We need a small underwater robot for our own autonomy experiments, and for the student competition we enter with it. It swims without a pilot or a cable to the shore. It finds gates ahead and markers on the floor by camera, takes the bearing of a 20 to 40 kHz pinger, and surfaces above it. So it has to go ahead, sideways, up and down, turn on the spot and stay level. We'll build two a year. It's a mid-priced research tool: spend where a leak would cost us a season, and save elsewhere.

The competition allows 38 kg in air, and two people must be able to carry it. Our transport crate holds 1.2 x 0.7 x 0.7 m. It works in pools and in the sea down to 20 m (IP68), at 0.5 m/s, for an hour and a half at an average of 150 W. Our chargers are for 25.2 V lithium packs. Batteries get changed at the poolside with wet hands, so that mustn't need tools or mean opening the electronics. If the power fails, it has to come up by itself. A diver must be able to stop all propulsion by hand while the computer goes on logging. Keep fingers away from the propellers (ISO 13857). For trials in our 5 m pool we want a radio link to the shore while it's submerged, and we want to spot it easily from the edge.

We have an ordinary university workshop with machine tools, welding and a bench for electronics. Around us are the usual jobbing suppliers for castings, mouldings, sheet metal, plastics, printed parts, surface treatment and circuit boards.

---

**1. What the brief asks in newtons and litres**

- At 20 m the water presses with 2 bar. I size the housings for 3 bar.
- Drag at 0.5 m/s, with a front of about 0.6 x 0.4 m and a coefficient of 1.2, is 0.5 x 1000 x 1.2 x 0.24 x 0.5² = 36 N.
- 1.5 h at 150 W takes 225 Wh.
- It must displace slightly more than it weighs, with the heavy things low.

**2. An open frame with one drum lying across it**

A single slim hull is the obvious rival. For 38 litres in 1.2 m it would be about 200 mm across, with less drag. But sideways and vertical thrusters would need tunnels through the pressure hull, and each battery change would open it. I choose a flooded frame: two side plates 300 mm apart, and a sealed drum that passes through both.

Lengthwise, the drum would open toward the thrusters at bow and stern, and its electronics rack needs some 380 mm to draw out. Crosswise, both ends face free water and the frame stays whole.

The plates are 12 mm polypropylene. They weigh 10.9 kg/m², like 4 mm aluminium (10.8 kg/m²), but float by 1.1 kg/m² where aluminium sinks by 6.8. Their edges also take M6 threads.

**3. Five thrusters, because a sixth breaks the mass limit**

- Two lift thrusters, fore and aft, control depth and pitch.
- Two drive pods push ahead. They are toed in by 28°, which costs 12% of their thrust: 2 x 40 x cos 28° = 71 N is left, against 36 N of drag. Their lever about the drum's centre grows from 241 to 241 cos 28° + 188 sin 28° = 301 mm.
- One sway thruster sits 233 mm ahead of that centre, so it also yaws the robot by 40 x 0.233 = 9.3 N m. The pods cancel this with 15.5 N each, one ahead and one astern, and their toe makes both push the same way as the sway thruster.

A second sway thruster would add about 1.6 kg to an estimated 37.9 kg. Roll isn't driven; low batteries and high foam hold it.

**4. One thruster design, used five times**

- **Motor:** 0.45 N m at 2,500 rpm is 118 W at the shaft. An ideal open 108 mm propeller needs √(40³ / (2 x 1000 x 0.00916)) = 59 W for 40 N, so half the power may be lost. A gearbox would allow a smaller motor, but adds noise near the hydrophones. The drive is direct.
- **Peak:** 0.8 N m serves starts; held steadily it would need 279 W, and 9.5 A bring 239 W. The 3 mm cross pin then carries 0.8 / 0.007 = 114 N at each side of the 7 mm shaft, or 16 MPa.
- **Seals:** two lip seals rated at 5 bar, with grease between them, run on hard chrome, because 316 steel is too soft for their lips. Two 608 bearings carry the shaft, and the front one takes thrust both ways.
- **Mounting:** a strap holds the 62 mm can down, and a 4 mm dowel takes thrust and torque. The three tunnel thrusters stand on 40 mm blocks, which put their axes 71 mm from the bulkhead; the duct's radius is 66 mm.

**5. A drum that opens at either end**

The tube is 6061 aluminium, 270 mm outside and 260 mm inside. With a mean diameter of 265 mm it buckles at about 2.6 E (t/D)^2.5 / (L/D − 0.45 √(t/D)) = 7 MPa, far above 0.3 MPa.

Each cap has two O-rings. The tube's mouth is opened to 262 mm, so that they pass the screw holes untouched. A 150 mm boss carries twelve radial ports, and its small lid gives access without drawing the cap. Both caps are the same piece.

The rack hangs on one cap and slides on nylon feet. Leads from the other cap unplug behind its lid.

**6. Batteries outside, low and separate**

Packs in the drum would mean opening the electronics at each change. Two steel housings therefore lie low on the side plates, their necks in open forks. Two knurled nuts free each one by hand.

Two 25.2 V, 5 Ah packs hold 252 Wh. They are never joined: one feeds two thrusters, the other three. The worse pack gives 3 x 9.5 + 1.6 = 30.1 A at the peak and is rated at 35 A.

Pulling a magnetic key at the bow opens a reed switch and drops the relays of both thruster buses. The logic is fed ahead of them and runs on.

**7. Seeing, hearing and being seen**

- Cameras look ahead and down from the bow.
- Four hydrophones stand at the frame's ends, 360 mm apart across it. At 192 kHz one sample is 7.7 mm of sound path, or about 1.2° of bearing.
- A lamp beacon stands on top. The compass shares it, about 350 mm from the nearest motor.
- Radio doesn't pass through water, so a small float carries it. It lifts off its socket when the robot dives, and trails a data line.

**8. Processes for two robots a year**

No mould pays at ten propellers a year.

- **Frame:** routed from sheet, with edge holes drilled in a jig. This keeps the parts flat, with rounded inside corners.
- **Housings:** turned; in the thrusters, the seats that line up the bearings are cut in one holding. The drum's and the thrusters' aluminium ones are anodised.
- **Rack plates:** laser cut.
- **Ducts, guards, propellers, straps and stern deck:** sintered nylon, which allows curved walls without tooling.
- **Bought:** motors, drivers, seals, bearings, wet-mate connectors, cameras, computer and packs.

**9. Cables**

Battery cores are 4 mm² and thruster cores 1.5 mm². Battery, thruster and signal sockets differ, and the signal plugs are keyed. Thruster leads run straight into their penetrators. Notches under the arches that clamp the drum pass three of the leads inboard.

**10. Order of assembly**

1. Build and leak-test the thrusters.
2. Fit cameras and tunnel thrusters to the bulkheads, then join these and the keel bars to the side plates.
3. Add bow plate, tail plate and pods.
4. Lay in the drum tube and the leads over it; fit cover, arches, stern deck and beacon.
5. Slide in the cap with its rack, fit the far cap, plug in, close the lids and pull a vacuum.
6. Fit batteries, key and float. Trim in the pool with the two 0.45 kg weights that slide on the fore keel bar.

**11. Check against the brief**

- **38 kg:** to be tested. The budget is 33.5 kg, but the detailed pieces with cables come to an estimated 37.9 kg without the float. There is no room for additions: the float's 0.5 kg takes it over, so the float stays ashore at the competition. The drum tube's wall has strength to spare and must be thinned before release.
- **Carried by two:** to be tested; about 19 kg each, by hand slots in the side plates at the bow and a line through two holes in the tail plate.
- **Crate:** met; about 1.08 x 0.60 x 0.58 m with cable loops and stowed float, in 1.2 x 0.7 x 0.7 m.
- **20 m, IP68:** to be tested. Only the drum's tube is worked out above, with a wide margin; every housing is to be pressure tested. The thruster cans and battery housings have no leak probes; each needs one before release.
- **Sea:** open. Camera cans, beacon base, beacon strap and keel bars are bare aluminium under stainless screws and must be anodised. Salt water adds 1 kg of lift, and the power that holds it down is to be worked out.
- **0.5 m/s:** to be tested; 71 N against an estimated 36 N.
- **1.5 h at 150 W:** to be tested. The nominal capacity gives 252 / 150 = 1.7 h, but 1.5 h takes 89% of it, so both packs must drain evenly. Only the starboard one feeds the sway thruster: each pack's share has to be worked out.
- **25.2 V packs:** not shown. The 7S packs charge to 29.4 V; a charger that stops at 25.2 V is for 6S and won't fill them. The buyer must be asked for its end voltage.
- **All the motions, staying level:** to be tested. The centre of buoyancy is only an estimated 20 mm above the centre of gravity, so heel is held softly. At 40 N, each 10 mm between the sway thruster's axis and the centre of drag adds 3°; this distance must be worked out.
- **Rises without power:** to be tested; the estimated reserve is 1.2 kg, three per cent.
- **Diver's stop, logging continues:** met; all four relay coils draw through the key's switch, and the logic doesn't.
- **Battery change by hand:** met, with spare housings that are already charged and shut; changing a pack inside its housing takes a hex key, a flat blade and a 14 mm spanner. Slack leads that hang outboard of the housings are pushed aside.
- **Cameras and pinger:** fitted; bearing accuracy to be tested.
- **ISO 13857:** met by the drawn sizes. Three rings in the inlet guard would leave gaps of at least 9.7 mm with blades less than 25 mm behind, and fingers could reach them. So it has five rings, 8 mm apart and 2.2 mm wide, whose slots are 5.9 mm at most and ask for 10 mm of distance. The blades start 29 - 7.6 = 21.4 mm behind the guard's face, and still 13.4 mm behind its 8 mm ribs. A slot that prints over 6 mm asks for 20 mm, which the 21.4 mm still cover. In the guard's eye a finger meets only the smooth dome nut. The outlet's slots are under 8 mm and ask for 20 mm; their aft face is 25 mm from the blades. Hands stay off while the key is in. The thrust that the two extra rings cost is to be measured.
- **Radio link in the 5 m pool:** to be tested. The line's 13 turns are each under a metre, so it can't serve at 20 m.
- **Easy to spot:** to be tested; the lamps stand at the top.
- **Mid price:** not costed; quotes are needed before release.

design.py (build123d, millimetres) builds the pieces and their assembly, and ends with product, the parts list, where each made piece names the folder of its shop programs. Its other words: bodies: what moves as one, the first standing still; joins: how the copies of a body hold; joints: a tree, each at 0 in the pose drawn; loose: taken away before the rest moves; cables: drawn only; order: each copy with the way it comes from, and how far; show: about six seconds of the product at work; yearly: how many are made in a year; spec: the ratings, loads, sizes and flows of such a product; drives: what moves each axis. Part 1 of 4:

FILE: design.py
"""The"Junior" autonomous underwater robot: x runs aft, y to starboard, z up from the skids."""
import math
from functools import cache

from build123d import *


# ---------------------------------------------------------------- sizes

PITCH = {3: 0.5, 4: 0.7, 5: 0.8, 6: 1, 8: 1.25, 10: 1, 12: 1.5, 16: 1.5, 20: 1.5}  # M10 to M20 are fine threads
CLEAR = {3: 3.4, 4: 4.5, 5: 5.5, 6: 6.6, 8: 9}
SUNK_HEAD = {3: 6.72, 4: 8.96}  # ISO 10642
SINK = {3: 6.9, 4: 9.2}
WASHER_T, FENDER_WASHER, DOME_NUT_DEPTH, CLINCH_D = {5: 1, 6: 1.6}, (8.4, 35, 4), 9, 6.4
CORD, GROOVE_DEPTH, GROOVE_W = 2.5, 2, 3.3  # ISO 3601 piston groove, for all small O-rings
SERVICE_DEPTH = 2.1  # 16% of squeeze for the lids and battery plugs, which are opened often
SEAL_LEAD = 2.5  # a lead-in that is wider than its O-ring
PLUG_PLAY, BOND = 0.1, 0.05
PORT, PORT_L, LONG_PORT_L, PORT_HEAD = 10, 12, 20, 8  # M10x1 cable penetrators, the long ones in plastics
PLUG_HOLE = 21  # lets a cable's moulded plug through
POWER_PORT, POWER_HEX = 16, 22  # M16x1.5 for the batteries' sockets and penetrators
BATTERY_LEAD_D, CORE_D, MOTOR_LEAD_D, SIGNAL_LEAD_D = 10, 4, 6, 4.5  # 2 x 4 mm2; one core of 4 mm2; 2 x 1.5 mm2 with a CAN pair; signals
XT60, XT60_IN, XT60_PITCH = (15.6, 8.2, 23), 8, 7.2  # the cable plug with its cover, how deep it mates, and its pins
XT60_MOUTH = [size - 0.04 for size in XT60[:2]]  # a socket grips its plug by friction

# Frame
SHEET, GAP = 12, 300
INNER, OUTER = GAP / 2, GAP / 2 + SHEET
BOW_X, HEEL_X, STERN_X, KNUCKLE_Z = -455, 345, 370, 100
RAIL_Z, TAIL_Z = 320, 148
DRUM_Z, ARCH_R, SADDLE_R = 200, 180, 135
ARCH_FOOT_X, ARCH_FOOT_Z, ARCH_END_Z, ARCH_PLAY = -185, 300, 262, 0.5
ARCH_STEP_X, ARCH_STEP_Z = 150.5, 268
ARCH_SCREWS = {"bow": (-165, RAIL_Z, ARCH_FOOT_Z), "stern": (160, ARCH_STEP_Z, DRUM_Z)}  # x, seat, joint
BARREL_D, BARREL_DROP, BARREL_HOLE = 10, 22, 36
NOTCH_ANGLES, NOTCH_W, NOTCH_R = (40, 65, 95, 125), 9, 153
WINDOW = (-412, -326, 35, 245, 20)  # from x, to x, from z, to z, corner
HANDLE = (-421, -321, 270, 295, 12)
BOW_WALL_X, STERN_WALL_X, WALL_FOOT = -316, 151, 20  # front faces of the bulkheads
BOW_WALL_SCREWS, STERN_WALL_SCREWS = (60, 150, 240), (45, 110)
BOW_WALL_WINDOWS = [(-122, -28, 172, 278, 15), (28, 122, 172, 278, 15), (-92, 6, 32, 82, 12)]
STERN_WALL_WINDOWS = [(-122, -66, 38, 130, 12), (66, 122, 38, 130, 12), (-52, 52, 38, 80, 12)]
BOW_PLATE = (-185, 185, 180, 300, 15)
BOW_PLATE_SCREWS = (200, 275)
BOW_PLATE_WINDOWS = [(-130, -40, 200, 262, 15), (40, 130, 200, 262, 15)]
TAIL_SCREWS, TAIL_HEEL, TAIL_END = (205, 268), (388, 150), (362, 75)
WING_FRONT, WING_BACK, WING_OUT, JET_R = 92, 175, 62, 58  # the wing is laid out along the pod and across it
FRAME_TAP = 20
KEELS, KEEL_D = [(-196, 20), (300, 72)], 20
TRIM_D, TRIM_L, TRIM_Y, TRIM_SCREW = 38, 70, (-10, 90), 10  # the weights slide on the fore keel bar, to level the robot in the pool
LEAD_HOLE, POD_SOCKET, LINE_SOCKET = (130, 98), (200, 112), (-95, 293)
CLIPS = [(-290, 117), (-170, 112), (100, 82)]
CLIP_REACH, CLIP_T = 9, 2
TIE_X = -375

# Drum: the tube stays in the frame, and each cap draws out of it
TUBE_D, TUBE_BORE, TUBE_L, LEAD_IN = 2 * SADDLE_R, 260, 348, 3.7
TUBE_MOUTH, TUBE_MOUTH_L = 262, 23  # the O-rings pass the screw holes without touching
COLLAR_Y = OUTER + 0.3
CAP_D, CAP_WALL, CAP_RECESS, CAP_RELIEF, CAP_PILOT, CAP_SPIGOT = 280, 8, 234, 246, 12, 44
CAP_CORD, CAP_GROOVE_DEPTH, CAP_GROOVE_W, CAP_GROOVES = 3.55, 2.95, 4.7, (-30.5, -38.5)  # ISO 3601, 16% of squeeze
CAP_SCREW_Z, CAP_SCREW_ANGLES, CAP_SCREW_TAP = -6, range(30, 360, 60), 8.2
RIM_PCD, DRAW_ANGLES, DRAW_TAP = (TUBE_MOUTH + CAP_D) / 2, (0, 180), 7.2  # two M4 studs with nuts draw a cap in, and two screws then take their place
JACK_ANGLES = (170, 350)  # threads for two screws that jack a cap (M5) or a lid (M4) off
BOSS_D, BOSS_BORE, BOSS_TOP, SOCKETS, SOCKET_Z, SOCKET = 150, 120, 42, 12, 24, 12
SOCKET_SEAT, SOCKET_FLAT_Z = 74, 11
SOCKET_L, SOCKET_THREAD_L, FEED_THROUGH_L, SLEEVE_D, SPLICE = 34, 14, 24, 19, (11, 36)
BATTERY_SLEEVE_D, ELBOW_D, ELBOW_AT, ELBOW_BOOT = 26, 22, 43, 26  # the battery's plug is angled, so that its lead clears the tube below
DUMMY_WAIST, DUMMY_KNOB, BOSS_SCREW_AT = 8, 14, (105, 14)  # a spare socket's dummy plug; the angle and height of the screw for an anode
BATTERY_ANGLE, HYDROPHONE_ANGLE, VALVE_ANGLE, THRUSTER_ANGLES = 300, 270, 90, {-1: (30, 240), 1: (60, 150, 240)}  # from aft over the top
SPARE_ANGLES = {-1: (0, 150, 180, 210), 1: (0, 30, 330)}
FAR_CAP_TURN = 180 - 2 * BATTERY_ANGLE  # the far cap is the same piece, turned until its large port faces its battery
LID_T, LID_SPIGOT, LID_RECESS, LID_PCD, LID_GROOVE = 6, 9, 106, 139, -4.5
FACE_RING = 125  # inside diameter of the O-ring under each lid
DOWEL_D, DOWEL_L, DOWEL_IN, DOWEL_SEAT = 6, 16, 12.5, 5.9  # clocks the tube, outboard of the O-rings

# Rack and boards
DISC_D, DISC_T, DISC_HOLE, DISC_PCD, DISC_ANGLES = CAP_RECESS - 1, 4, 110, 135, (15, 165, 255, 285)
DISC_WINDOW_D, DISC_WINDOW_R, DISC_WINDOW_ANGLES = 38, 90, (50, 90, 130, 235, 305)
RAIL, RAIL_L, RAIL_X, RAIL_LEVELS, RAIL_HOLES = 10, 336, 85, (-50, 30), (-100, 100)
SHELF_W, SHELF_L, SHELF_T = 180, 240, 2
SKID_Y, SKID_T, SKID_R, SKID_PLAY, SKID_FOOT, SKID_ANGLES, SKID_FLOOR = 113, 12, (116, 125), 0.3, 12, (235, 305), 4
PANEL_D, PANEL_PCD, PANEL_BACK, PANEL_COLLAR, PANEL_NOSE, PANEL_PLUG = 148, 76, 10, 2.5, 6, (16, 18)
FAR_SIGNALS = {120: 205, 180: 248, 210: 292, 270: 335}  # each signal socket of the far cap, and its plug's place on the panel
XT60E_AT, XT60E_FLANGE, XT60E_SCREWS, XT60E_BODY = 37, (34, 16, 2.5), 25, (18.6, 11.4, 14)  # the battery's panel socket, above the drum's axis
DSUB_AT, DSUB_FLANGE, DSUB_SCREWS, DSUB_BODY = 10, (69.3, 12.5, 1), 63.5, (57.5, 10.5, 12)  # the thrusters': a mixed D-sub 13W6, DIN 41652 shell C
DSUB_NOSE, DSUB_SHELL, DSUB_EAR, DSUB_TOP, DSUB_LEADS, WINDOW_PLAY = (54.8, 7.9), (56.4, 9.5), 2, 18, 19, 0.5
STANDOFF_D, STANDOFF_L, BOARD_T = 4.2, 8, 1.6
POWER_BOARD, CONTROL_BOARD, AUDIO_BOARD = (156, 82), (76, 62), (76, 62)
POWER_AT, CONTROL_AT, AUDIO_AT, BOARD_EDGE = {-1: (0, -77), 1: (0, 77)}, (-40, 28), (40, 28), 5
LEAK_PROBE, LEAK_PROBE_R = (24, 12, 6), 122.5  # its tip is 1.5 over the bilge
COMPUTER, CONVERTER, SWITCH = (146, 102, 30), (110, 60, 22), (90, 40, 16)
COMPUTER_AT, CONVERTER_AT, SWITCH_AT, UNIT_EAR, UNIT_BASE = (0, -62), (0, 0), (0, 92), 10, 2
MAIN_FUSE, PLUG_PEGS = (-54, -5), (8.02, -3.18)  # the pegs are those of a Molex Mega-Fit header
POWER_PLUGS = {"battery": (-68, -20), "converter": (-60, 33), "link": (-46, 33), "kill": (-32, 35), "control": (8, 35), **{f"thruster {k}": (65, 18 * (k - 1)) for k in range(3)}}
CONTROL_PLUGS = {"supply": (-21, 25), "starboard power": (-1, 25), "leak": (19, 25), "port power": (-32, -1), "depth": (32, 0), "beacon": (-12, -25), "computer": (12, -25)}
AUDIO_PLUGS = {"supply": (-12, 25), "computer": (10, -25), **{f"hydrophone {k}": (32 * (k // 2 * 2 - 1), 9 * (k % 2 * 2 - 1)) for k in range(4)}}

# Thruster: stations run aft from the guard's face
GUARD_D, GUARD_BORE, GUARD_T, GUARD_EYE, GUARD_RINGS, GUARD_BAR, SPOKES, GUARD_PCD = 132, 117, 4, 16, (20, 28, 36, 44, 52), 2.2, 12, 124  # the rings leave slots under 6 wide, ISO 13857
GUARD_RIB, GUARD_RIB_D = 8, 110
FINGER_RINGS, FINGER_BAR = (39, 48), 1.6  # the duct's aft slots are under 8 wide and over 20 from the blades, ISO 13857
DUCT_END, DUCT_END_D, THROAT_D, THROAT_AT, DUCT_WAIST = 82, 117, 112, 16, (125, 42)
HUB_FRONT, HUB_SEAT, HUB_PCD, STRUT_AT, STRUT_CHORD, STRUT_T = 45, 62, 42, 58, 15, 4
PROP_D, PROP_PITCH, PROP_HUB, PROP_FRONT, PROP_BACK, BLADE_AT, BLADES = 108, 70, 26, 14, 43, 29, 4
BLADE_ROWS = [(10, 19, 4.4), (22, 28, 3.6), (33, 34, 2.8), (44, 38, 2.2), (55, 38, 1.8)]  # radius, chord, thickness
CAN_D, CAN_FRONT, CAN_BACK, CAN_BORE, CAN_SHOULDER = 62, 72, 243, 56, 50
SPIGOT_L, SPIGOT_SCREW, SPIGOT_TAP, SPIGOT_GROOVES = 26, 6, 9, (16, 22)  # from the can's ends
CAN_MOUTH, CAN_MOUTH_L, CAN_LEAD, CAN_PILOT = 57.5, 9, 3, 8.5  # the O-rings pass the screw holes without touching
PEG_AT, PEG_D, PEG_L, PEG_IN, PEG_SEAT = 184, 4, 10, 7.5, 3.9  # a dowel under each can takes its thrust and torque
PEG_HOLE = PEG_D + 0.2, PEG_L - PEG_IN + 0.5
NOSE_TIP, NOSE_FACE, NOSE_BOSS, NOSE_ROOM = 54, 66, 28, 32
SEAL_D, SEAL_W = 16, 7  # DIN 3760 8x16x7
SEALS_AT, SEAL_FLOOR = (NOSE_TIP, NOSE_TIP + SEAL_W), NOSE_TIP + 2 * SEAL_W  # two in tandem with grease between their lips; the water presses them against their shoulder
CHROME = 0.03  # hard chrome on the seals' track, 65 HRC against the 45 that DIN 3760 asks; the shaft is drawn without it
BEARING_D, BEARING_W, BEARINGS_AT, BEARING_RELIEF = 22, 7, (SEAL_FLOOR + 3, 158), 18  # 608
STATOR_D, STATOR_BORE, STACK_FRONT, STACK_BACK, WINDING_D, WINDING_L = 54, 30, 108, 148, 48, 7
SHIELD_BACK, SHIELD_WIRE_R, DRIVER_PCD, DRIVER_BASE, DRIVER = 170, 18, 36, 3, (26, 22, 40)
SHAFT_TIP, SHAFT_D, COLLAR_D, ROTOR_SEAT, PIN_AT, PIN_D, PIN_L, PRESS = 4.5, 8, 12, 10, 40, 3, 16, 0.02
PROP_SEAT, TRACK_RAMP = 7, (47, 49)  # the seals' lips clear the pin's hole and ride up a ramp to their track
BEARING_SEAT, JOURNAL, SEAL_TRACK = BEARING_D + 0.02, SHAFT_D + 0.005, SHAFT_D - 0.02 - 2 * CHROME  # H7 and k5; the front bearing is bonded in, the rear one floats
SPRING_GAP, SPRING_STRIP, SPRING_HIGH, SPRING_BORE, SPRING_WALL = 1.6, 0.3, 1.8, 16.8, 2.4  # 35 N of preload at 800 MPa; the front bearing takes the thrust both ways
BUSH_D, BUSH_BORE = 9, 7
THRUSTER_L, TAIL_ROOM = 255, 30
BAND_W, BAND_WALL, BAND_GAP, BAND_FOOT, BAND_SPAN, BAND_BOLTS = 25, 3, 0.6, 5.6, 108, 88
BLOCK_T, BLOCK_BAR, BLOCK_RIB, BLOCK_POST = 40, 10, 14, 19
POD_FRONT, POD_TOE, POD_BAND = (188, 241), 28, 144
BOW_LIFT_Z, STERN_LIFT_Z, SWAY_Y, SWAY_Z = 317, 298, -178, 200
BAND_AXIS = CAN_D / 2
STAND_OFF = BLOCK_T + BAND_AXIS
BOW_LIFT_X, SWAY_X, STERN_LIFT_X = BOW_WALL_X - STAND_OFF, BOW_WALL_X + SHEET + STAND_OFF, STERN_WALL_X + SHEET + STAND_OFF
TAIL_TOP = TAIL_Z + SHEET
POD_Z = TAIL_TOP + BAND_AXIS

# Covers
COVER_R, COVER_T, COVER_W, COVER_FRONT, FORE_DECK_Z = 174, 3, GAP - 1, BOW_WALL_X - 2, 312
COVER_RISE, COVER_COVE, COVER_END, COVER_SCREWS = 45, 20, 17, (-125, -50, 50, 125)
COVER_NOTCHES = [(90, 14, 7), (43, 5, 26)]  # in each edge, for the strap and for leads: angle, half its span, depth
CLEAT_R, CLEAT_ANGLE, CLEAT_HALF = 161, 30, 7  # holds the cover down against its foam's lift
FOAM_T, FOAM_Y, FOAM_FROM, FOAM_TO, FOAM_NOTCH = 40, (-82, -38, 38, 82), 20, 124, 18
DECK_PLAN = [(140, 149), (231, 149, 40), (382, 67, 40), (409, 16, 20)]
DECK_SHEER = [(140, 258), (280, 233), (415, 193)]
DECK_WALL, DECK_EDGE, DECK_PLAY, DECK_LEAD_X, DECK_BUNG = 2.5, 9, 0.5, 342, (204, 220)
DECK_POSTS, DECK_POST_D = [(228, 118), (325, 62)], 11

# Beacon
STRAP_W, STRAP_T, STRAP_BEND_R, STRAP_KNEE, STRAP_SLOPE, STRAP_END_Z = 75, 3, 3, 58, 24, 355
STRAP_WINDOW, STRAP_WINDOW_AT, STRAP_SCREW_X, STRAP_SCREW_Z = (40, 60, 5), 53, 25, 366
PAD_D, PAD_Z, PAD_HOLE, PAD_BLEND = 104, 422, 23, 25
BASE_FLANGE, BASE_TOP, BASE_FLOOR, BASE_ROOM, BASE_PCD = 5, 22, 12, 56, 70
DOME_D, DOME_H, DOME_MOUTH, DOME_MOUTH_L, DOME_GROOVE, DOME_THREAD, DOME_THREAD_END = 100, 55, 90, 8, 4.2, 88, 19
DOME_TOP = 11  # 6 MPa at 3 bar
FINE, RELIEF_W = 1.5, 3  # pitch and relief of the large threads
LAMP_BOARD_D, LAMP_HOLE, LAMPS, LAMP_PLUG, SPACERS, SPACER_ANGLES = 83, 14, 12, (0, 15), (6, 15), (15, 135, 255)
COMPASS_PLATE_D, COMPASS_PLATE_T, COMPASS, COMPASS_PCD = 84, 2, (34, 34, 10), 24

# Cameras
CAMERA_L, CAMERA_BORE, CAMERA_BACK, CAMERA_THREAD, CAMERA_THREAD_L, CAMERA_PCD, CAMERA_FIXING = 105, 44, 14, 56, 12, 36, 40
CAMERA_SPACER, CAMERA_PLUG = 25, (12, 9, 14)  # room behind the camera for its RJ45 plug
PANE_D, PANE_T, PANE_SPIGOT, BEZEL_LIP, BEZEL_EYE, BEZEL_SKIRT = 52, 6, 9, 3, 42, 9
FRONT_CAMERA, DOWN_CAMERA, CAMERA_PEG_AT = (-100, 125), (88, 135), 50
DOWN_BAND_Z = DOWN_CAMERA[1] - CAMERA_PEG_AT

# Batteries: each housing is shut by its own screws, and lies by its necks in two forks that stay on the plate
BATTERY_D, BATTERY_BORE, BATTERY_L, BATTERY_X, BATTERY_Z, BATTERY_OFF = 60, 54, 212, 170, 33, 38
BATTERY_RAW, BATTERY_MOUTH, BUNG_FLANGE, BUNG_NECK, BUNG_TAP = 53, 55.5, 6, 26, 6.6  # mouths and spigots are like the cans'; four M3 hold each end with 170 N at 3 bar inside
BUNG_D, BUNG_REBATE = 64, (57, 2)  # a blade in the rebate starts the plug, and fingers hook behind its flange
BUNG_ROOM, HEAD_ROOM, PLUG_ROOM, HEAD_WALL = 34, 48, 24, 5  # the head's room takes the pack's plug and a loop of 75 in its cores
PACK_D, PACK_L, PACK_PAD, PACK_SOCKET = 52, 156, 6, 10.5  # the foam pad is squeezed to 4; the pack's XT60 socket lies off its axis
TAPE_W, TAPE_T, TAPE_GLUE, TAPE_IN = 19, 1.3, 0.05, 20  # two bands of foam tape, squeezed by a quarter, keep the pack from rattling and from turning on its lead
HOLDER_T, HOLDER_W, HOLDER_SCREWS, HOLDER_TAP, FORK_PLAY, END_PLAY = 15, 52, 38, 15, 0.3, 0.5
GATE_W, GATE_T, GATE_HEAD, GATE_SEAT = 11, 12, 15, (10.4, 1.5)  # a gate swings on the lower bolt; two turns of the knurled nut on the upper one free it
HEAD_L, NECK_L = HEAD_ROOM - SPIGOT_L + HEAD_WALL, HOLDER_T + 2 * END_PLAY
HOLDER_X = [BATTERY_X + s * (BATTERY_L / 2 + shoulder + NECK_L / 2) for s, shoulder in ((-1, HEAD_L), (1, BUNG_FLANGE))]

# Sensors and kill switch
FEET, FOOT_W, FOOT_REACH, FOOT_SCREWS, HYDROPHONE_H = [(-436, 257), (313, 8)], 28, 18, 14, 42
GAUGE_AT, GAUGE_HOLE, GAUGE_THREAD, GAUGE_L, LOBE_R, LOBE_END, LOBE_WAIST, LOBE_T = (-240, 62), 26, 20, 45, 36, 11, 31, 6
KILL_Y, KILL_Z, KILL_D, KILL_NECK, KILL_SPIGOT, KILL_SPIGOT_L, KILL_BARREL, KILL_CONE, KILL_L = 86, 324, 34, 16, 20, 10, 14, 36, 45
REED_D, REED_DEPTH, REED_BOOT = 8, 50, 14
KILL_BLOCK, KILL_FLANGE, KILL_SCREW_Z, KILL_SCREWS = (38, 38, 31), 6, 285, 20
KEY_D, KEY_PLAY, KEY_L, KEY_GROOVE, KEY_ROOT, MAGNET_D, MAGNET_T = 14, 0.2, 19, 11, 9.8, 10, 5
KEY_NECK, KEY_HEAD, KEY_EYE, KEY_EYE_R = 15, (32, 7), 3, 11.5  # two fingers hook behind the head; the eye takes its lanyard

# Radio float, stowed by its stem on the bow
# It weighs 0.5 kg, lifts 2.7 N when it is held under, and is towed at up to 0.5 m/s; the stem and its thick washer balance the disc's lift
FLOAT_X, FLOAT_Z, FLOAT_DISC_D, FLOAT_DISC_T, FLOAT_BODY_OFF, STEM_OFF = -537, 348, 115, 25, -17, 40
FLOAT_D, FLOAT_SHOULDER, FLOAT_H, FLOAT_TOP_D, FLOAT_MOUTH, FLOAT_THREAD = 62, 105, 125, 42, 58, 55
FLOAT_ROOM, FLOAT_CONE, FLOAT_ROOF = (57.5, 103), 107, (44, 117)
MAST_D, MAST_BORE, MAST_L, MAST_IN = 24, 20, 85, 6
FLOAT_PLUG_D, FLOAT_PLUG_FLANGE, FLOAT_KEEL, FLOAT_PLUG_DROP, FLOAT_PLUG_RISE = 70, 4, (30, 24), 140, 18
RADIO_ROOM, RADIO_Z, RADIO_PCD = 45, 9, 36
BALLAST_D, BALLAST_BORE, BALLAST_L, BALLAST_Z = 19, 6.5, 62, -118  # low in the keel, it keeps the float upright
STEM_D, STEM_END_Z, STEM_SPIGOT, STEM_COLLAR, STEM_TAP = 20, 235, 16, (32, 4), 24
CUP_D, CUP_RINGS, CUP_BACK, CUP_SCREW_Z, CUP_SCREWS = 40, ((155, 178), (210, 255)), 6, 194, 24
CUP_LAND, CUP_GAP, CUP_FLARE = 7, 24, 35

X, Y, Z = Vector(1, 0, 0), Vector(0, 1, 0), Vector(0, 0, 1)
SIDES = (-1, 1)  # port and starboard
LOW, HIGH = (Align.CENTER, Align.CENTER, Align.MIN), (Align.CENTER, Align.CENTER, Align.MAX)


# ---------------------------------------------------------------- hole patterns: each place's z points out of the material

def out(point, way=Z):
    return Location(Plane(point, z_dir=way))


def polar(r, angle):
    return r * math.cos(math.radians(angle)), r * math.sin(math.radians(angle))


def circle(pcd, angles, z, way=Z):
    return [out((*polar(pcd / 2, a), z), way) for a in angles]


def radial(r, angles, z):
    return [Rot(0, 0, a) * Pos(r, 0, z) * Rot(0, 90, 0) for a in angles]


def edges_of_wall(levels):
    return [out((s * INNER, z, SHEET / 2), s * X) for s in SIDES for z in levels]


def on_pod(along, across):
    """A point of the tail plate, from the starboard pod's guard: along the pod and outboard of it."""
    return tuple(Vector(POD_FRONT) + Vector(polar(along, -POD_TOE)) + Vector(polar(across, 90 - POD_TOE)))[:2]


def both_sides(corners):
    return [*corners, *[(c[0], -c[1], *c[2:]) for c in reversed(corners)]]


def corners_of(size, at=(0, 0)):
    return [(at[0] + i * (size[0] / 2 - BOARD_EDGE), at[1] + j * (size[1] / 2 - BOARD_EDGE)) for i in SIDES for j in SIDES]


def ears_of(size, at=(0, 0)):
    return [(at[0] + i * (size[0] + UNIT_EAR) / 2, at[1]) for i in SIDES]


THIRDS, QUARTERS = (0, 120, 240), (45, 135, 225, 315)
SOCKET_ANGLES = [360 // SOCKETS * k for k in range(SOCKETS)]
PLATE_SCREWS = [*[(BOW_WALL_X + SHEET / 2, z) for z in BOW_WALL_SCREWS], *[(STERN_WALL_X + SHEET / 2, z) for z in STERN_WALL_SCREWS], *KEELS]
BARRELS = [(x, joint - BARREL_DROP) for x, seat, joint in ARCH_SCREWS.values()]
LOBES = [polar(LOBE_R, 30 + a) for a in THIRDS]
PLATE_TAPS = [*[(GAUGE_AT[0] + x, GAUGE_AT[1] + z) for x, z in LOBES], *CLIPS]
PLATE_FOOT_HOLES = [(x + s * FOOT_SCREWS / 2, z) for x, z in FEET for s in SIDES]
PLATE_HOLDER_HOLES = [(x, BATTERY_Z + s * HOLDER_SCREWS / 2) for x in HOLDER_X for s in SIDES]
PLATE_EDGE_TAPS = [*[out((BOW_X, z, SHEET / 2), -X) for z in BOW_PLATE_SCREWS], *[out((x, TAIL_Z, SHEET / 2), Y) for x in TAIL_SCREWS]]
PLATE_ARCH_HOLES = [out((x, joint, SHEET / 2), Y) for x, seat, joint in ARCH_SCREWS.values()]
PLATE_DOWEL = out((0, DRUM_Z - SADDLE_R, SHEET / 2), Y)
ARCH_HOLES = [(out((x, seat, SHEET / 2), Y), seat - joint) for x, seat, joint in ARCH_SCREWS.values()]
BOW_WALL_TOP = FORE_DECK_Z - COVER_T
BOW_WALL_TOP_TAPS = [out((y, BOW_WALL_TOP, SHEET / 2), Y) for y in COVER_SCREWS]
BOW_PLATE_TAPS = [*[(s * CUP_SCREWS / 2, CUP_SCREW_Z) for s in SIDES], *[(KILL_Y + s * KILL_SCREWS / 2, KILL_SCREW_Z) for s in SIDES]]
DECK_SCREWS = [(x, s * y) for x, y in DECK_POSTS for s in SIDES]
CAP_SOCKETS, CAP_POWER_PORT = (radial(SOCKET_SEAT, angles, SOCKET_Z) for angles in ([a for a in SOCKET_ANGLES if a != BATTERY_ANGLE], [BATTERY_ANGLE]))
CAP_BOSS_TAP = radial(BOSS_D / 2, BOSS_SCREW_AT[:1], BOSS_SCREW_AT[1])
CAP_LID_TAPS = circle(LID_PCD, QUARTERS, BOSS_TOP)
CAP_RACK_TAPS = circle(DISC_PCD, DISC_ANGLES, 0, -Z)
CAP_DRAW_HOLES, CAP_JACK_TAPS, LID_JACK_TAPS = circle(RIM_PCD, DRAW_ANGLES, CAP_WALL), circle(RIM_PCD, JACK_ANGLES, CAP_WALL), circle(LID_PCD, JACK_ANGLES, LID_T)
TUBE_DRAW_TAPS = [p for s in SIDES for turn in (0, s * FAR_CAP_TURN) for p in circle(RIM_PCD, [a + turn for a in DRAW_ANGLES], s * TUBE_L / 2, s * Z)]  # the tube goes in either way round
CAP_RIM_TAPS = radial((TUBE_MOUTH - PLUG_PLAY) / 2, CAP_SCREW_ANGLES, CAP_SCREW_Z)
TUBE_SCREWS = [p for s in SIDES for p in radial(CAP_D / 2, CAP_SCREW_ANGLES, s * (TUBE_L / 2 + CAP_SCREW_Z))]
TUBE_DOWELS = [p for s in SIDES for p in radial(SADDLE_R, [270], s * (INNER + SHEET / 2))]
CLEAT_AT = tuple(Vector(0, DRUM_Z) + Vector(polar(CLEAT_R, CLEAT_ANGLE)))[:2]
DISC_RAILS = [(s * RAIL_X, z) for z in RAIL_LEVELS for s in SIDES]
RAIL_END_TAPS = [out((0, s * RAIL_L / 2, 0), s * Y) for s in SIDES]
RAIL_TOP_TAPS = [out((0, y, RAIL / 2)) for y in (-SKID_Y, *RAIL_HOLES, SKID_Y)]
SKID_SCREWS = [out((s * RAIL_X, RAIL_LEVELS[0] - RAIL / 2 - SKID_FLOOR, 0), -Y) for s in SIDES]
PANEL_TAPS, PANEL_SOCKETS = circle(DISC_PCD, DISC_ANGLES, 0), circle(PANEL_PCD, [180 - a for a in FAR_SIGNALS.values()], 0)
XT60E_TAPS, DSUB_TAPS = ([out((s * apart / 2, at, 0)) for s in SIDES] for apart, at in ((XT60E_SCREWS, XT60E_AT), (DSUB_SCREWS, DSUB_AT)))
SHELF_SCREWS = [(s * RAIL_X, y) for s in SIDES for y in RAIL_HOLES]
LOWER_STANDOFFS, LOWER_UNITS = [p for s in SIDES for p in corners_of(POWER_BOARD, POWER_AT[s])], ears_of(CONVERTER, CONVERTER_AT)
UPPER_STANDOFFS = corners_of(CONTROL_BOARD, CONTROL_AT) + corners_of(AUDIO_BOARD, AUDIO_AT)
UPPER_UNITS = ears_of(COMPUTER, COMPUTER_AT) + ears_of(SWITCH, SWITCH_AT)
CAN_STATIONS, CAN_ANGLES = (CAN_FRONT + SPIGOT_SCREW, CAN_BACK - SPIGOT_SCREW), (60, 180, 300)
CAN_HOLES = [p for z in CAN_STATIONS for p in radial(CAN_D / 2, CAN_ANGLES, z)]
CAN_PEG_HOLE, TAIL_PEGS = radial(CAN_D / 2, [270], PEG_AT), [out((*p, SHEET)) for p in both_sides([on_pod(PEG_AT, 0)])]
NOSE_TAPS, TAIL_CAP_TAPS = (radial((CAN_MOUTH - PLUG_PLAY) / 2, CAN_ANGLES, z) for z in CAN_STATIONS)
NOSE_FACE_TAPS = circle(HUB_PCD, THIRDS, NOSE_FACE, -Z)
SHIELD_TAPS = circle(DRIVER_PCD, (0, 180), SHIELD_BACK)
SHIELD_WIRE_HOLE = circle(2 * SHIELD_WIRE_R, [90], SHIELD_BACK)
PIN_HOLE = radial(PROP_SEAT / 2, [0], PIN_AT)
BAND_HOLES = [out((s * BAND_BOLTS / 2, BAND_FOOT, 0), Y) for s in SIDES]
BLOCK_PEG, TRIM_TAP = out((0, 0, 0), Y), radial(TRIM_D / 2, [0], 0)
BASE_TAPS, BASE_SPACER_TAPS = circle(BASE_PCD, (60, 180, 300), 0, -Z), circle(BASE_PCD, SPACER_ANGLES, BASE_TOP)
STRAP_HOLES = [out((i * STRAP_SCREW_X, s * INNER, STRAP_SCREW_Z - PAD_Z), s * Y) for s in SIDES for i in SIDES]
CAMERA_TAPS, CAMERA_BACK_TAPS = circle(CAMERA_PCD, (0, 180), CAMERA_BACK), circle(CAMERA_FIXING, (90, 270), 0, -Z)
CAMERA_PEG_HOLE, BOW_WALL_PEG = radial(CAN_D / 2, [270], CAMERA_PEG_AT), out((DOWN_CAMERA[0], DOWN_BAND_Z, 0), -Z)
BATTERY_HOLES = [p for s in SIDES for p in radial(BATTERY_D / 2, QUARTERS, s * (BATTERY_L / 2 - SPIGOT_SCREW))]
BUNG_TAPS = radial((BATTERY_MOUTH - PLUG_PLAY) / 2, QUARTERS, -SPIGOT_SCREW)
FORK_END = FORK_PLAY - BUNG_NECK / 2  # short of the neck's crest, so that the gate presses the neck
HOLDER_TAPS, HOLDER_HOLES = ([out((x, s * HOLDER_SCREWS / 2, HOLDER_T / 2), way) for s in SIDES] for x, way in ((BATTERY_OFF, X), (FORK_END, -X)))
HOLDER_HOLE_L = BATTERY_OFF - FORK_END - HOLDER_TAP
FOOT_TAPS = [out((FOOT_REACH, s * FOOT_SCREWS / 2, SHEET / 2), X) for s in SIDES]
KEY_MOUTH = out((-KILL_BLOCK[2], 0, 0), -X)
KEY_TOP = KEY_L + KEY_NECK + KEY_HEAD[1]
KEY_EYE_HOLE = out((KEY_EYE_R, 0, KEY_TOP))
RADIO_TAPS = circle(RADIO_PCD, (0, 180), RADIO_Z)


# ---------------------------------------------------------------- sketches and features that many pieces share

def nearest(builder, x, y):
    return builder.vertices().sort_by_distance((x, y, 0))[0]


def outline(corners):
    """A polygon; a third number rounds that corner, or chamfers it if it is negative."""
    with BuildSketch() as sketch:
        with BuildLine():
            Polyline([c[:2] for c in corners], close=True)
        make_face()
        for x, y, size in (c for c in corners if len(c) == 3):
            fillet(nearest(sketch, x, y), size) if size > 0 else chamfer(nearest(sketch, x, y), -size)
    return sketch.sketch


def half(*corners):
    """The half section of a turned piece; its corners are (diameter, z), rounded or chamfered as in outline."""
    return Plane.XZ * outline([(c[0] / 2, *c[1:]) for c in corners])


def window(x0, x1, y0, y1, corner, mode=Mode.SUBTRACT):
    with Locations(((x0 + x1) / 2, (y0 + y1) / 2)):
        RectangleRounded(x1 - x0, y1 - y0, corner, mode=mode)


def holes(points, d):
    with Locations(*points):
        Circle(d / 2, mode=Mode.SUBTRACT)


def drill(places, d, depth):
    """Blind holes, with the point of a 118 degree drill."""
    with Locations(*places):
        Cylinder(d / 2, depth, align=HIGH, mode=Mode.SUBTRACT)
    with Locations(*[p * Pos(0, 0, -depth) for p in places]):
        Cone(0, d / 2, 0.3 * d, align=HIGH, mode=Mode.SUBTRACT)


def pierce(places, d, depth):
    with Locations(*[p * Pos(0, 0, 1) for p in places]):
        Cylinder(d / 2, depth + 1, align=HIGH, mode=Mode.SUBTRACT)


def tap(places, d, depth):
    pierce(places, d, depth)
    drill(places, d - PITCH[d], depth + 3 * PITCH[d])


def countersink(places, d):
    with Locations(*[p * Pos(0, 0, 1) for p in places]):
        Cone(0, SINK[d] / 2 + 1, SINK[d] / 2 + 1, align=HIGH, mode=Mode.SUBTRACT)


def grooves(root, stations, width=GROOVE_W):
    for z in stations:
        revolve(half((root, z - width / 2), (root + 12, z - width / 2), (root + 12, z + width / 2), (root, z + width / 2)), Axis.Z, mode=Mode.SUBTRACT)


def lead_in(d, z, way, length=LEAD_IN):
    """Two corners of a 15 degree lead-in at the mouth of a bore that runs that way from z."""
    return [(round(d + 2 * length * math.tan(math.radians(15)), 1), z), (d, z + way * length)]


def can_mouth(z, way, mouth=CAN_MOUTH, bore=CAN_BORE):
    """A can's bore at one end: a relief under the screws, then the lead-in to the seal bore."""
    return [(mouth, z, -0.3), (mouth, z + way * CAN_MOUTH_L), (bore, z + way * (CAN_MOUTH_L + CAN_LEAD))]


def can_spigot(d, z, way, mouth=CAN_MOUTH):
    """What fits that end: a pilot for the screws, then the spigot of diameter d."""
    return [(mouth - PLUG_PLAY, z), (mouth - PLUG_PLAY, z + way * CAN_PILOT), (d, z + way * (CAN_PILOT + 1)), (d, z + way * SPIGOT_L, -1)]


def hexagon(flats, z, height, mode=Mode.ADD):
    with BuildSketch(Plane.XY.offset(z)) as sketch:
        RegularPolygon(flats / 2, 6, major_radius=False)
    extrude(sketch.sketch, height, mode=mode)


# ---------------------------------------------------------------- frame

@cache
def make_side_plate():
    with BuildPart() as plate:
        with BuildSketch():
            add(outline([(BOW_X, 0, 45), (HEEL_X, 0, 22), (STERN_X, KNUCKLE_Z, 60), (STERN_X, TAIL_Z, 5), (ARCH_R, TAIL_Z, 4.5), (ARCH_R, DRUM_Z),
                         (-SADDLE_R, DRUM_Z), (-SADDLE_R, ARCH_FOOT_Z, 5), (ARCH_FOOT_X, ARCH_FOOT_Z, 4.5), (ARCH_FOOT_X, RAIL_Z, 2), (BOW_X, RAIL_Z, 25)]))
            holes([(0, DRUM_Z)], 2 * SADDLE_R)
            window(*WINDOW)
            window(*HANDLE)
            holes([(SWAY_X, SWAY_Z)], GUARD_D + 1)
            holes([GAUGE_AT], GAUGE_HOLE)
            holes([LEAD_HOLE], PLUG_HOLE)
            holes([POD_SOCKET], SOCKET + 0.5)
            holes(BARRELS, BARREL_D + 0.1)
            holes(PLATE_SCREWS, CLEAR[6])
            holes(PLATE_HOLDER_HOLES, CLEAR[5])
            holes(PLATE_FOOT_HOLES, CLEAR[4])
            holes(PLATE_TAPS, 4)
        extrude(amount=SHEET)
        tap(PLATE_EDGE_TAPS, 6, FRAME_TAP)
        drill(PLATE_ARCH_HOLES, CLEAR[6], BARREL_HOLE)
        pierce([PLATE_DOWEL], DOWEL_SEAT, 1)
        drill([PLATE_DOWEL], DOWEL_SEAT, DOWEL_IN)
    return plate.part


@cache
def make_arch():
    end_x, toe_x = ARCH_PLAY - SADDLE_R, ARCH_FOOT_X + ARCH_PLAY
    with BuildPart() as arch:
        with BuildSketch() as face:
            with Locations((0, DRUM_Z)):
                Circle(ARCH_R)
            add(outline([(toe_x, ARCH_FOOT_Z), (0, ARCH_FOOT_Z), (0, RAIL_Z), (toe_x, RAIL_Z)]))
            add(outline([(ARCH_R + 1, DRUM_Z), (0, DRUM_Z), (0, ARCH_END_Z), (end_x, ARCH_END_Z), (end_x, ARCH_FOOT_Z, 3.5), (toe_x - 1, ARCH_FOOT_Z),
                         (toe_x - 1, PAD_Z), (ARCH_STEP_X, PAD_Z), (ARCH_STEP_X, ARCH_STEP_Z, 3.5), (ARCH_R + 1, ARCH_STEP_Z)]), mode=Mode.INTERSECT)
            holes([(0, DRUM_Z)], 2 * SADDLE_R)
            with Locations(*[Pos(0, DRUM_Z) * Rot(0, 0, a) * Pos(SADDLE_R, 0) for a in NOTCH_ANGLES]):
                SlotOverall(2 * (NOTCH_R - SADDLE_R), NOTCH_W, mode=Mode.SUBTRACT)
            holes([CLEAT_AT, *[(s * STRAP_SCREW_X, STRAP_SCREW_Z) for s in SIDES]], CLEAR[5])
            fillet(nearest(face, toe_x, ARCH_FOOT_Z), 5)
            fillet(nearest(face, end_x, RAIL_Z), 20)
        extrude(amount=SHEET)
        for place, depth in ARCH_HOLES:
            pierce([place], CLEAR[6], depth)
    return arch.part


@cache
def make_bow_bulkhead():
    camera_y, camera_z = FRONT_CAMERA
    with BuildPart() as wall:
        with BuildSketch():
            window(-INNER, INNER, WALL_FOOT, BOW_WALL_TOP, 2, Mode.ADD)
            for size in BOW_WALL_WINDOWS:
                window(*size)
            for s in SIDES:
                bolt = s * BAND_BOLTS / 2
                holes([(bolt, BOW_LIFT_Z - PEG_AT), (SWAY_Y + PEG_AT, SWAY_Z + bolt), (DOWN_CAMERA[0] + bolt, DOWN_BAND_Z)], CLEAR[6])
                holes([(camera_y + s * CAMERA_FIXING / 2, camera_z)], CLEAR[4])
            holes([FRONT_CAMERA], PAD_HOLE)
            holes([LINE_SOCKET], SOCKET + 0.5)
        extrude(amount=SHEET)
        tap(edges_of_wall(BOW_WALL_SCREWS), 6, FRAME_TAP)
        tap(BOW_WALL_TOP_TAPS, 4, 12)
        drill([BOW_WALL_PEG], PEG_SEAT, PEG_IN)
    return wall.part


@cache
def make_stern_bulkhead():
    with BuildPart() as wall:
        with BuildSketch():
            window(-INNER, INNER, WALL_FOOT, TAIL_Z, 2, Mode.ADD)
            for size in STERN_WALL_WINDOWS:
                window(*size)
            holes([(s * BAND_BOLTS / 2, STERN_LIFT_Z - PEG_AT) for s in SIDES], CLEAR[6])
        extrude(amount=SHEET)
        tap(edges_of_wall(STERN_WALL_SCREWS), 6, FRAME_TAP)
    return wall.part


@cache
def make_bow_plate():
    with BuildPart() as plate:
        with BuildSketch():
            window(*BOW_PLATE, Mode.ADD)
            for size in BOW_PLATE_WINDOWS:
                window(*size)
            holes([(s * (INNER + SHEET / 2), z) for s in SIDES for z in BOW_PLATE_SCREWS], CLEAR[6])
            holes(BOW_PLATE_TAPS, 5)
        extrude(amount=SHEET)
    return plate.part


@cache
def make_tail_plate():
    front = ARCH_R + 5
    with BuildPart() as plate:
        with BuildSketch():
            add(outline(both_sides([(front, OUTER, 4), (TAIL_SCREWS[0] + 16, OUTER, 10), (*on_pod(WING_FRONT, -BAND_SPAN / 2), 6), (*on_pod(WING_FRONT, WING_OUT), 16), (*on_pod(WING_BACK, WING_OUT), 25), (*TAIL_HEEL, 30), (*TAIL_END, 30)])))
            with Locations((front, 0)):
                SlotCenterToCenter(2 * (STERN_LIFT_X - front), 2 * JET_R, mode=Mode.SUBTRACT)
            holes([(x, s * (INNER + SHEET / 2)) for x in TAIL_SCREWS for s in SIDES], CLEAR[6])
            holes(both_sides([on_pod(POD_BAND, s * BAND_BOLTS / 2) for s in SIDES]), CLEAR[6])
            holes(both_sides([on_pod(POD_BAND + BAND_W, BAND_BOLTS / 2 - 6)]), CLEAR[8])  # for a lifting line
            holes(DECK_SCREWS, CLEAR[4])
            holes([(DECK_LEAD_X, 0)], PLUG_HOLE)
        extrude(amount=SHEET)
        drill(TAIL_PEGS, PEG_SEAT, PEG_IN)
    return plate.part


@cache
def make_keel_bar():
    with BuildPart() as bar:
        Cylinder(KEEL_D / 2, GAP)
        tap([out((0, 0, s * INNER), s * Z) for s in SIDES], 6, FRAME_TAP)
    return bar.part


@cache
def make_trim_weight():
    with BuildPart() as weight:
        end, bore = TRIM_L / 2, KEEL_D + 0.2
        revolve(half((bore, -end), (TRIM_D, -end, -1), (TRIM_D, end, -1), (bore, end)), Axis.Z)
        pierce(TRIM_TAP, 6, TRIM_D / 2)
    return weight.part


@cache
def make_band():
    """A strap over a can that lies on y = 0: its two bolts draw the feet down across the gap."""
    wall = CAN_D / 2 + BAND_WALL
    with BuildPart() as band:
        with BuildSketch():
            add(outline([(-BAND_SPAN / 2, BAND_GAP), (BAND_SPAN / 2, BAND_GAP), (BAND_SPAN / 2, BAND_FOOT, 2), (wall, BAND_FOOT, 3), (wall, BAND_AXIS),
                         (-wall, BAND_AXIS), (-wall, BAND_FOOT, 3), (-BAND_SPAN / 2, BAND_FOOT, 2)]))
            with Locations((0, BAND_AXIS)):
                Circle(wall)
                Circle(CAN_D / 2, mode=Mode.SUBTRACT)
                Rectangle(CAN_D, 2 * wall, align=(Align.CENTER, Align.MAX), mode=Mode.SUBTRACT)
        extrude(amount=BAND_W / 2, both=True)
        pierce(BAND_HOLES, CLEAR[6], BAND_FOOT)
    return band.part


@cache
def make_thruster_block():
    """Sets a tunnel thruster off its bulkhead: the posts stand beside the jet, and the can lies on the rib."""
    end, post, rib, floor = BAND_SPAN / 2, BAND_SPAN / 2 - BLOCK_POST, BLOCK_RIB / 2, BLOCK_BAR - BLOCK_T
    right = [(rib, 0, 1), (rib, floor, 8), (post, floor, 8), (post, 0, 1), (end, 0, 2), (end, -BLOCK_T, 2)]
    with BuildPart() as block:
        extrude(outline([*right, *[(-x, y, r) for x, y, r in reversed(right)]]), BAND_W / 2, both=True)
        pierce([out((p.position.X, 0, 0), Y) for p in BAND_HOLES], CLEAR[6], BLOCK_T)
        drill([BLOCK_PEG], PEG_SEAT, PEG_IN)
    return block.part


# ---------------------------------------------------------------- drum

@cache
def make_drum_tube():
    def end(s):
        face, step = s * TUBE_L / 2, s * (TUBE_L / 2 - TUBE_MOUTH_L)
        return [(TUBE_D, s * COLLAR_Y), (CAP_D, s * COLLAR_Y), (CAP_D, face, -0.5), (TUBE_MOUTH, face, -0.5), (TUBE_MOUTH, step), *lead_in(TUBE_BORE, step, -s)[1:]]

    with BuildPart() as tube:
        revolve(half(*end(1), *end(-1)[::-1]), Axis.Z)
        pierce(TUBE_SCREWS, CLEAR[4], CAP_PILOT)
        countersink(TUBE_SCREWS, 4)
        pierce(TUBE_DOWELS, DOWEL_D + 0.5, DOWEL_D)
        tap(TUBE_DRAW_TAPS, 4, DRAW_TAP)
    return tube.part


@cache
def make_drum_cap():
    spigot, pilot = TUBE_BORE - PLUG_PLAY, TUBE_MOUTH - PLUG_PLAY
    with BuildPart() as cap:
        revolve(half((CAP_RELIEF, -CAP_SPIGOT, -0.5), (spigot, -CAP_SPIGOT, -1), (spigot, -CAP_PILOT - 2), (pilot, -CAP_PILOT), (pilot, 0), (CAP_D, 0, -0.5), (CAP_D, CAP_WALL, -1),
                     (BOSS_D, CAP_WALL, 2), (BOSS_D, BOSS_TOP, -0.5), *lead_in(BOSS_BORE, BOSS_TOP, -1, 2), (BOSS_BORE, 0, -1), (CAP_RECESS, 0), (CAP_RECESS, -CAP_PILOT),
                     (CAP_RELIEF, -CAP_PILOT - 6)), Axis.Z)
        grooves(TUBE_BORE - 2 * CAP_GROOVE_DEPTH, CAP_GROOVES, CAP_GROOVE_W)
        with BuildSketch(Plane.XY.offset(BOSS_TOP)):
            Circle((FACE_RING + CORD + GROOVE_W) / 2)
            Circle((FACE_RING + CORD - GROOVE_W) / 2, mode=Mode.SUBTRACT)
        extrude(amount=-GROOVE_DEPTH, mode=Mode.SUBTRACT)
        with Locations(*[Rot(0, 0, a) * Pos(SOCKET_SEAT + 2, 0, SOCKET_FLAT_Z) for a in SOCKET_ANGLES]):
            Box(4, 30, BOSS_TOP, align=LOW, mode=Mode.SUBTRACT)
        pierce(CAP_SOCKETS, SOCKET, SOCKET_SEAT - BOSS_BORE / 2 + 1)
        pierce(CAP_POWER_PORT, POWER_PORT, SOCKET_SEAT - BOSS_BORE / 2 + 1)
        tap(CAP_LID_TAPS + CAP_RACK_TAPS, 4, 12)
        tap(CAP_RIM_TAPS + CAP_BOSS_TAP, 4, CAP_SCREW_TAP)
        pierce(CAP_DRAW_HOLES, CLEAR[4], CAP_WALL)
        pierce(CAP_JACK_TAPS, 5, CAP_WALL)
    return cap.part


@cache
def make_boss_lid():
    spigot = BOSS_BORE - PLUG_PLAY
    with BuildPart() as lid:
        revolve(half((0, 0), (LID_RECESS, 0, 2), (LID_RECESS, -LID_SPIGOT, -0.5), (spigot, -LID_SPIGOT, -0.8), (spigot, 0), (BOSS_D, 0, -0.5), (BOSS_D, LID_T, -1), (0, LID_T)), Axis.Z)
        grooves(BOSS_BORE - 2 * SERVICE_DEPTH, [LID_GROOVE])
        pierce(circle(LID_PCD, QUARTERS, LID_T), CLEAR[4], LID_T)
        pierce(LID_JACK_TAPS, 4, LID_T)
    return lid.part


@cache
def make_rack_disc():
    with BuildPart() as disc:
        with BuildSketch():
            Circle(DISC_D / 2)
            holes([(0, 0)], DISC_HOLE)
            holes([polar(DISC_WINDOW_R, a) for a in DISC_WINDOW_ANGLES], DISC_WINDOW_D)
            holes([polar(DISC_PCD / 2, a) for a in DISC_ANGLES] + DISC_RAILS, CLEAR[4])
        extrude(amount=DISC_T)
        countersink([out((*p, DISC_T)) for p in DISC_RAILS], 4)
    return disc.part


@cache
def make_rack_rail():
    with BuildPart() as rail:
        Box(RAIL, RAIL_L, RAIL)
        tap(RAIL_END_TAPS, 4, 14)
        pierce(RAIL_TOP_TAPS, 3, RAIL)
    return rail.part

@cache
def make_rack_skid():
    """Its two nylon feet carry the rack along the bore, so that no metal touches the seal lands; it holds a leak probe over the bilge."""
    (inner, outer), level, d = SKID_R, RAIL_LEVELS[0], TUBE_BORE - 2 * SKID_PLAY
    with BuildPart() as skid:
        with BuildSketch():
            Circle(outer)
            add(outline([(-outer, level), (outer, level), (outer, -outer - 1), (-outer, -outer - 1)]), mode=Mode.INTERSECT)
            with BuildSketch(mode=Mode.SUBTRACT):
                Circle(inner)
                Rectangle(2 * (RAIL_X - RAIL), 2 * outer, mode=Mode.INTERSECT)
            with Locations(*[Rot(0, 0, a) * Pos(inner + 1, 0) for a in SKID_ANGLES]):
                Rectangle(d / 2 - inner, SKID_FOOT, align=(Align.MIN, Align.CENTER))
            with Locations(*[(s * RAIL_X, level) for s in SIDES]):
                Rectangle(RAIL + 0.4, RAIL, mode=Mode.SUBTRACT)
        extrude(amount=SKID_T / 2, both=True)
        revolve(half((0, -SKID_T / 2), (d, -SKID_T / 2, -3), (d, SKID_T / 2, -3), (0, SKID_T / 2)), Axis.Z, mode=Mode.INTERSECT)
        pierce(SKID_SCREWS, CLEAR[3], SKID_FLOOR)
        with Locations(*SKID_SCREWS):
            Cylinder(3.2, outer / 2, align=LOW, mode=Mode.SUBTRACT)
    return skid.part


@cache
def make_plug_panel():
    """Behind the far lid: the far cap's leads are unplugged here before the rack is drawn."""
    with BuildPart() as panel:
        with BuildSketch():
            Circle(PANEL_D / 2)
            for at, (length, width, depth) in ((XT60E_AT, XT60E_BODY), (DSUB_AT, DSUB_BODY)):
                with Locations((0, at)):
                    RectangleRounded(length + WINDOW_PLAY, width + WINDOW_PLAY, 2, mode=Mode.SUBTRACT)
        extrude(amount=-DISC_T)
        pierce(XT60E_TAPS + DSUB_TAPS, 3, DISC_T)
        pierce(PANEL_TAPS, 4, DISC_T)
        pierce(PANEL_SOCKETS, SOCKET, DISC_T)
    return panel.part


def shelf_face(standoffs, units):
    with BuildSketch() as face:
        RectangleRounded(SHELF_W, SHELF_L, 4)
        holes(SHELF_SCREWS, CLEAR[3])
        holes(standoffs, STANDOFF_D)
        holes(units, 3)
    return face.sketch


@cache
def make_power_shelf():
    with BuildPart() as shelf:
        extrude(shelf_face(LOWER_STANDOFFS, LOWER_UNITS), SHELF_T)
    return shelf.part


@cache
def make_computer_shelf():
    with BuildPart() as shelf:
        extrude(shelf_face(UPPER_STANDOFFS, UPPER_UNITS), SHELF_T)
    return shelf.part


def board_face(size):
    with BuildSketch() as face:
        RectangleRounded(*size, 2)
        holes(corners_of(size), 3.2)
    return face.sketch


@cache
def make_power_board():
    with BuildPart() as board:
        extrude(board_face(POWER_BOARD), BOARD_T)
        pierce([out((*MAIN_FUSE, BOARD_T))], 2.4, BOARD_T)  # for the fuse holder's peg
        plugs = [at for name, at in POWER_PLUGS.items() if name.startswith("thruster")]
        pierce([out((x + s * PLUG_PEGS[0], y + PLUG_PEGS[1], BOARD_T)) for x, y in plugs for s in SIDES], 3, BOARD_T)
    return board.part


@cache
def make_control_board():
    with BuildPart() as board:
        extrude(board_face(CONTROL_BOARD), BOARD_T)
    return board.part


@cache
def make_hydrophone_board():
    with BuildPart() as board:
        extrude(board_face(AUDIO_BOARD), BOARD_T)
    return board.part


# ---------------------------------------------------------------- thruster

@cache
def make_can():
    seat, rib = CAN_FRONT + SPIGOT_L + 2, PEG_AT + PEG_D
    with BuildPart() as can:
        revolve(half((CAN_D, CAN_FRONT), (CAN_D, CAN_BACK), *can_mouth(CAN_BACK, -1), (CAN_BORE, rib), (CAN_SHOULDER, rib),
                     (CAN_SHOULDER, SHIELD_BACK), (STATOR_D + BOND, SHIELD_BACK), (STATOR_D + BOND, seat + 2), (CAN_BORE, seat), *can_mouth(CAN_FRONT, 1)[::-1]), Axis.Z)
        pierce(CAN_HOLES, CLEAR[3], 4)
        countersink(CAN_HOLES, 3)
        drill(CAN_PEG_HOLE, *PEG_HOLE)
    return can.part


@cache
def make_nose():
    spigot, end, bearing = CAN_BORE - PLUG_PLAY / 2, CAN_FRONT + SPIGOT_L, BEARINGS_AT[0]
    with BuildPart() as nose:
        revolve(half((SEAL_D, NOSE_TIP, -0.5), (NOSE_BOSS, NOSE_TIP, -1), (NOSE_BOSS, NOSE_FACE), (CAN_D, NOSE_FACE, -0.3), (CAN_D, CAN_FRONT),
                     *can_spigot(spigot, CAN_FRONT, 1), (NOSE_ROOM, end, -0.5), (NOSE_ROOM, bearing + BEARING_W + 1), (BEARING_SEAT, bearing + BEARING_W + 1, -0.5), (BEARING_SEAT, bearing),
                     (BEARING_RELIEF, bearing), (BEARING_RELIEF, bearing - 0.7), (SHAFT_D + 2, bearing - 0.7), (SHAFT_D + 2, SEAL_FLOOR), (SEAL_D, SEAL_FLOOR)), Axis.Z)
        grooves(CAN_BORE - 2 * GROOVE_DEPTH, [CAN_FRONT + z for z in SPIGOT_GROOVES])
        tap(NOSE_TAPS, 3, SPIGOT_TAP)
        tap(NOSE_FACE_TAPS, 3, 9)
    return nose.part


@cache
def make_bearing_shield():
    d, bearing, floor = STATOR_D, BEARINGS_AT[1], BEARINGS_AT[1] + BEARING_W + SPRING_GAP
    with BuildPart() as shield:
        revolve(half((WINDING_D + 2, STACK_BACK), (d, STACK_BACK, -0.3), (d, SHIELD_BACK, -0.8), (BEARING_RELIEF, SHIELD_BACK), (BEARING_RELIEF, floor),
                     (BEARING_SEAT, floor), (BEARING_SEAT, bearing, -0.4), (WINDING_D + 2, bearing, 1)), Axis.Z)
        pierce(SHIELD_TAPS, 3, SHIELD_BACK - bearing)
        pierce(SHIELD_WIRE_HOLE, BUSH_D, SHIELD_BACK - bearing)
    return shield.part


@cache
def make_shaft():
    front, back, seat, step = BEARINGS_AT[0] + BEARING_W, BEARINGS_AT[1], ROTOR_SEAT + PRESS, PROP_FRONT + 1
    with BuildPart() as shaft:
        revolve(half((0, SHAFT_TIP), (6, SHAFT_TIP, -0.7), (6, step), (PROP_SEAT, step), (PROP_SEAT, TRACK_RAMP[0]), (SEAL_TRACK, TRACK_RAMP[1]),
                     (SEAL_TRACK, BEARINGS_AT[0] - 1), (JOURNAL, BEARINGS_AT[0] - 1), (JOURNAL, front),
                     (COLLAR_D, front, -0.3), (COLLAR_D, STACK_FRONT, -0.3), (seat, STACK_FRONT), (seat, back, -0.3), (JOURNAL, back), (JOURNAL, back + BEARING_W + 1, -0.5), (0, back + BEARING_W + 1)), Axis.Z)
        grooves(4.4, [step - 1], 2)
        pierce(PIN_HOLE, PIN_D + 0.1, PROP_SEAT)
    return shaft.part


@cache
def make_tail_cap():
    spigot, end, floor = CAN_BORE - PLUG_PLAY, CAN_BACK - SPIGOT_L, THRUSTER_L - LONG_PORT_L
    with BuildPart() as cap:
        revolve(half((TAIL_ROOM, end, -0.5), *can_spigot(spigot, CAN_BACK, -1)[::-1], (CAN_D, CAN_BACK), (CAN_D, THRUSTER_L, 6), (PORT, THRUSTER_L), (PORT, floor), (TAIL_ROOM, floor)), Axis.Z)
        grooves(CAN_BORE - 2 * GROOVE_DEPTH, [CAN_BACK - z for z in SPIGOT_GROOVES])
        tap(TAIL_CAP_TAPS, 3, SPIGOT_TAP)
    return cap.part


@cache
def make_duct():
    with BuildPart() as duct:
        with BuildSketch(Plane.XZ):
            with BuildLine():
                ThreePointArc((GUARD_D / 2, GUARD_T), (DUCT_WAIST[0] / 2, DUCT_WAIST[1]), (DUCT_END_D / 2, DUCT_END - 1.5))
                ThreePointArc((DUCT_END_D / 2, DUCT_END - 1.5), ((DUCT_END_D + THROAT_D) / 4, DUCT_END), (THROAT_D / 2, DUCT_END - 1.5))
                Line((THROAT_D / 2, DUCT_END - 1.5), (THROAT_D / 2, THROAT_AT))
                TangentArc((THROAT_D / 2, THROAT_AT), (GUARD_BORE / 2, GUARD_T), tangent=(0, -1))
                Line((GUARD_BORE / 2, GUARD_T), (GUARD_D / 2, GUARD_T))
            make_face()
        revolve(axis=Axis.Z)
        for angle in CAN_ANGLES:
            with BuildSketch(Plane.YZ.rotated((0, 0, angle)).offset(NOSE_BOSS / 2 + 1)):
                with Locations((0, STRUT_AT)):
                    SlotOverall(STRUT_CHORD, STRUT_T, rotation=90)
            extrude(amount=(THROAT_D - NOSE_BOSS) / 2 + 1)
        with BuildSketch(Plane.XY.offset(STRUT_AT - STRUT_CHORD / 4)):
            for r in sorted(FINGER_RINGS, reverse=True):
                Circle(r + FINGER_BAR / 2)
                Circle(r - FINGER_BAR / 2, mode=Mode.SUBTRACT)
            with PolarLocations(FINGER_RINGS[0], len(CAN_ANGLES)):
                Rectangle(THROAT_D / 2 + 1 - FINGER_RINGS[0], FINGER_BAR, align=(Align.MIN, Align.CENTER))
        extrude(amount=STRUT_CHORD / 2)
        bore = NOSE_BOSS + 0.3
        revolve(half((SHAFT_D + 2, HUB_FRONT), (PROP_HUB + 2, HUB_FRONT), (CAN_D, HUB_SEAT - 2, 6), (CAN_D, NOSE_FACE), (bore, NOSE_FACE, -0.6), (bore, NOSE_TIP - 0.5), (SHAFT_D + 2, NOSE_TIP - 0.5)), Axis.Z)
        pierce(circle(HUB_PCD, THIRDS, HUB_FRONT, -Z), 6.4, HUB_SEAT - HUB_FRONT)
        pierce(circle(HUB_PCD, THIRDS, HUB_SEAT, -Z), CLEAR[3], NOSE_FACE - HUB_SEAT)
        pierce(circle(GUARD_PCD, QUARTERS, GUARD_T, -Z), 2.3, 11)
    return duct.part
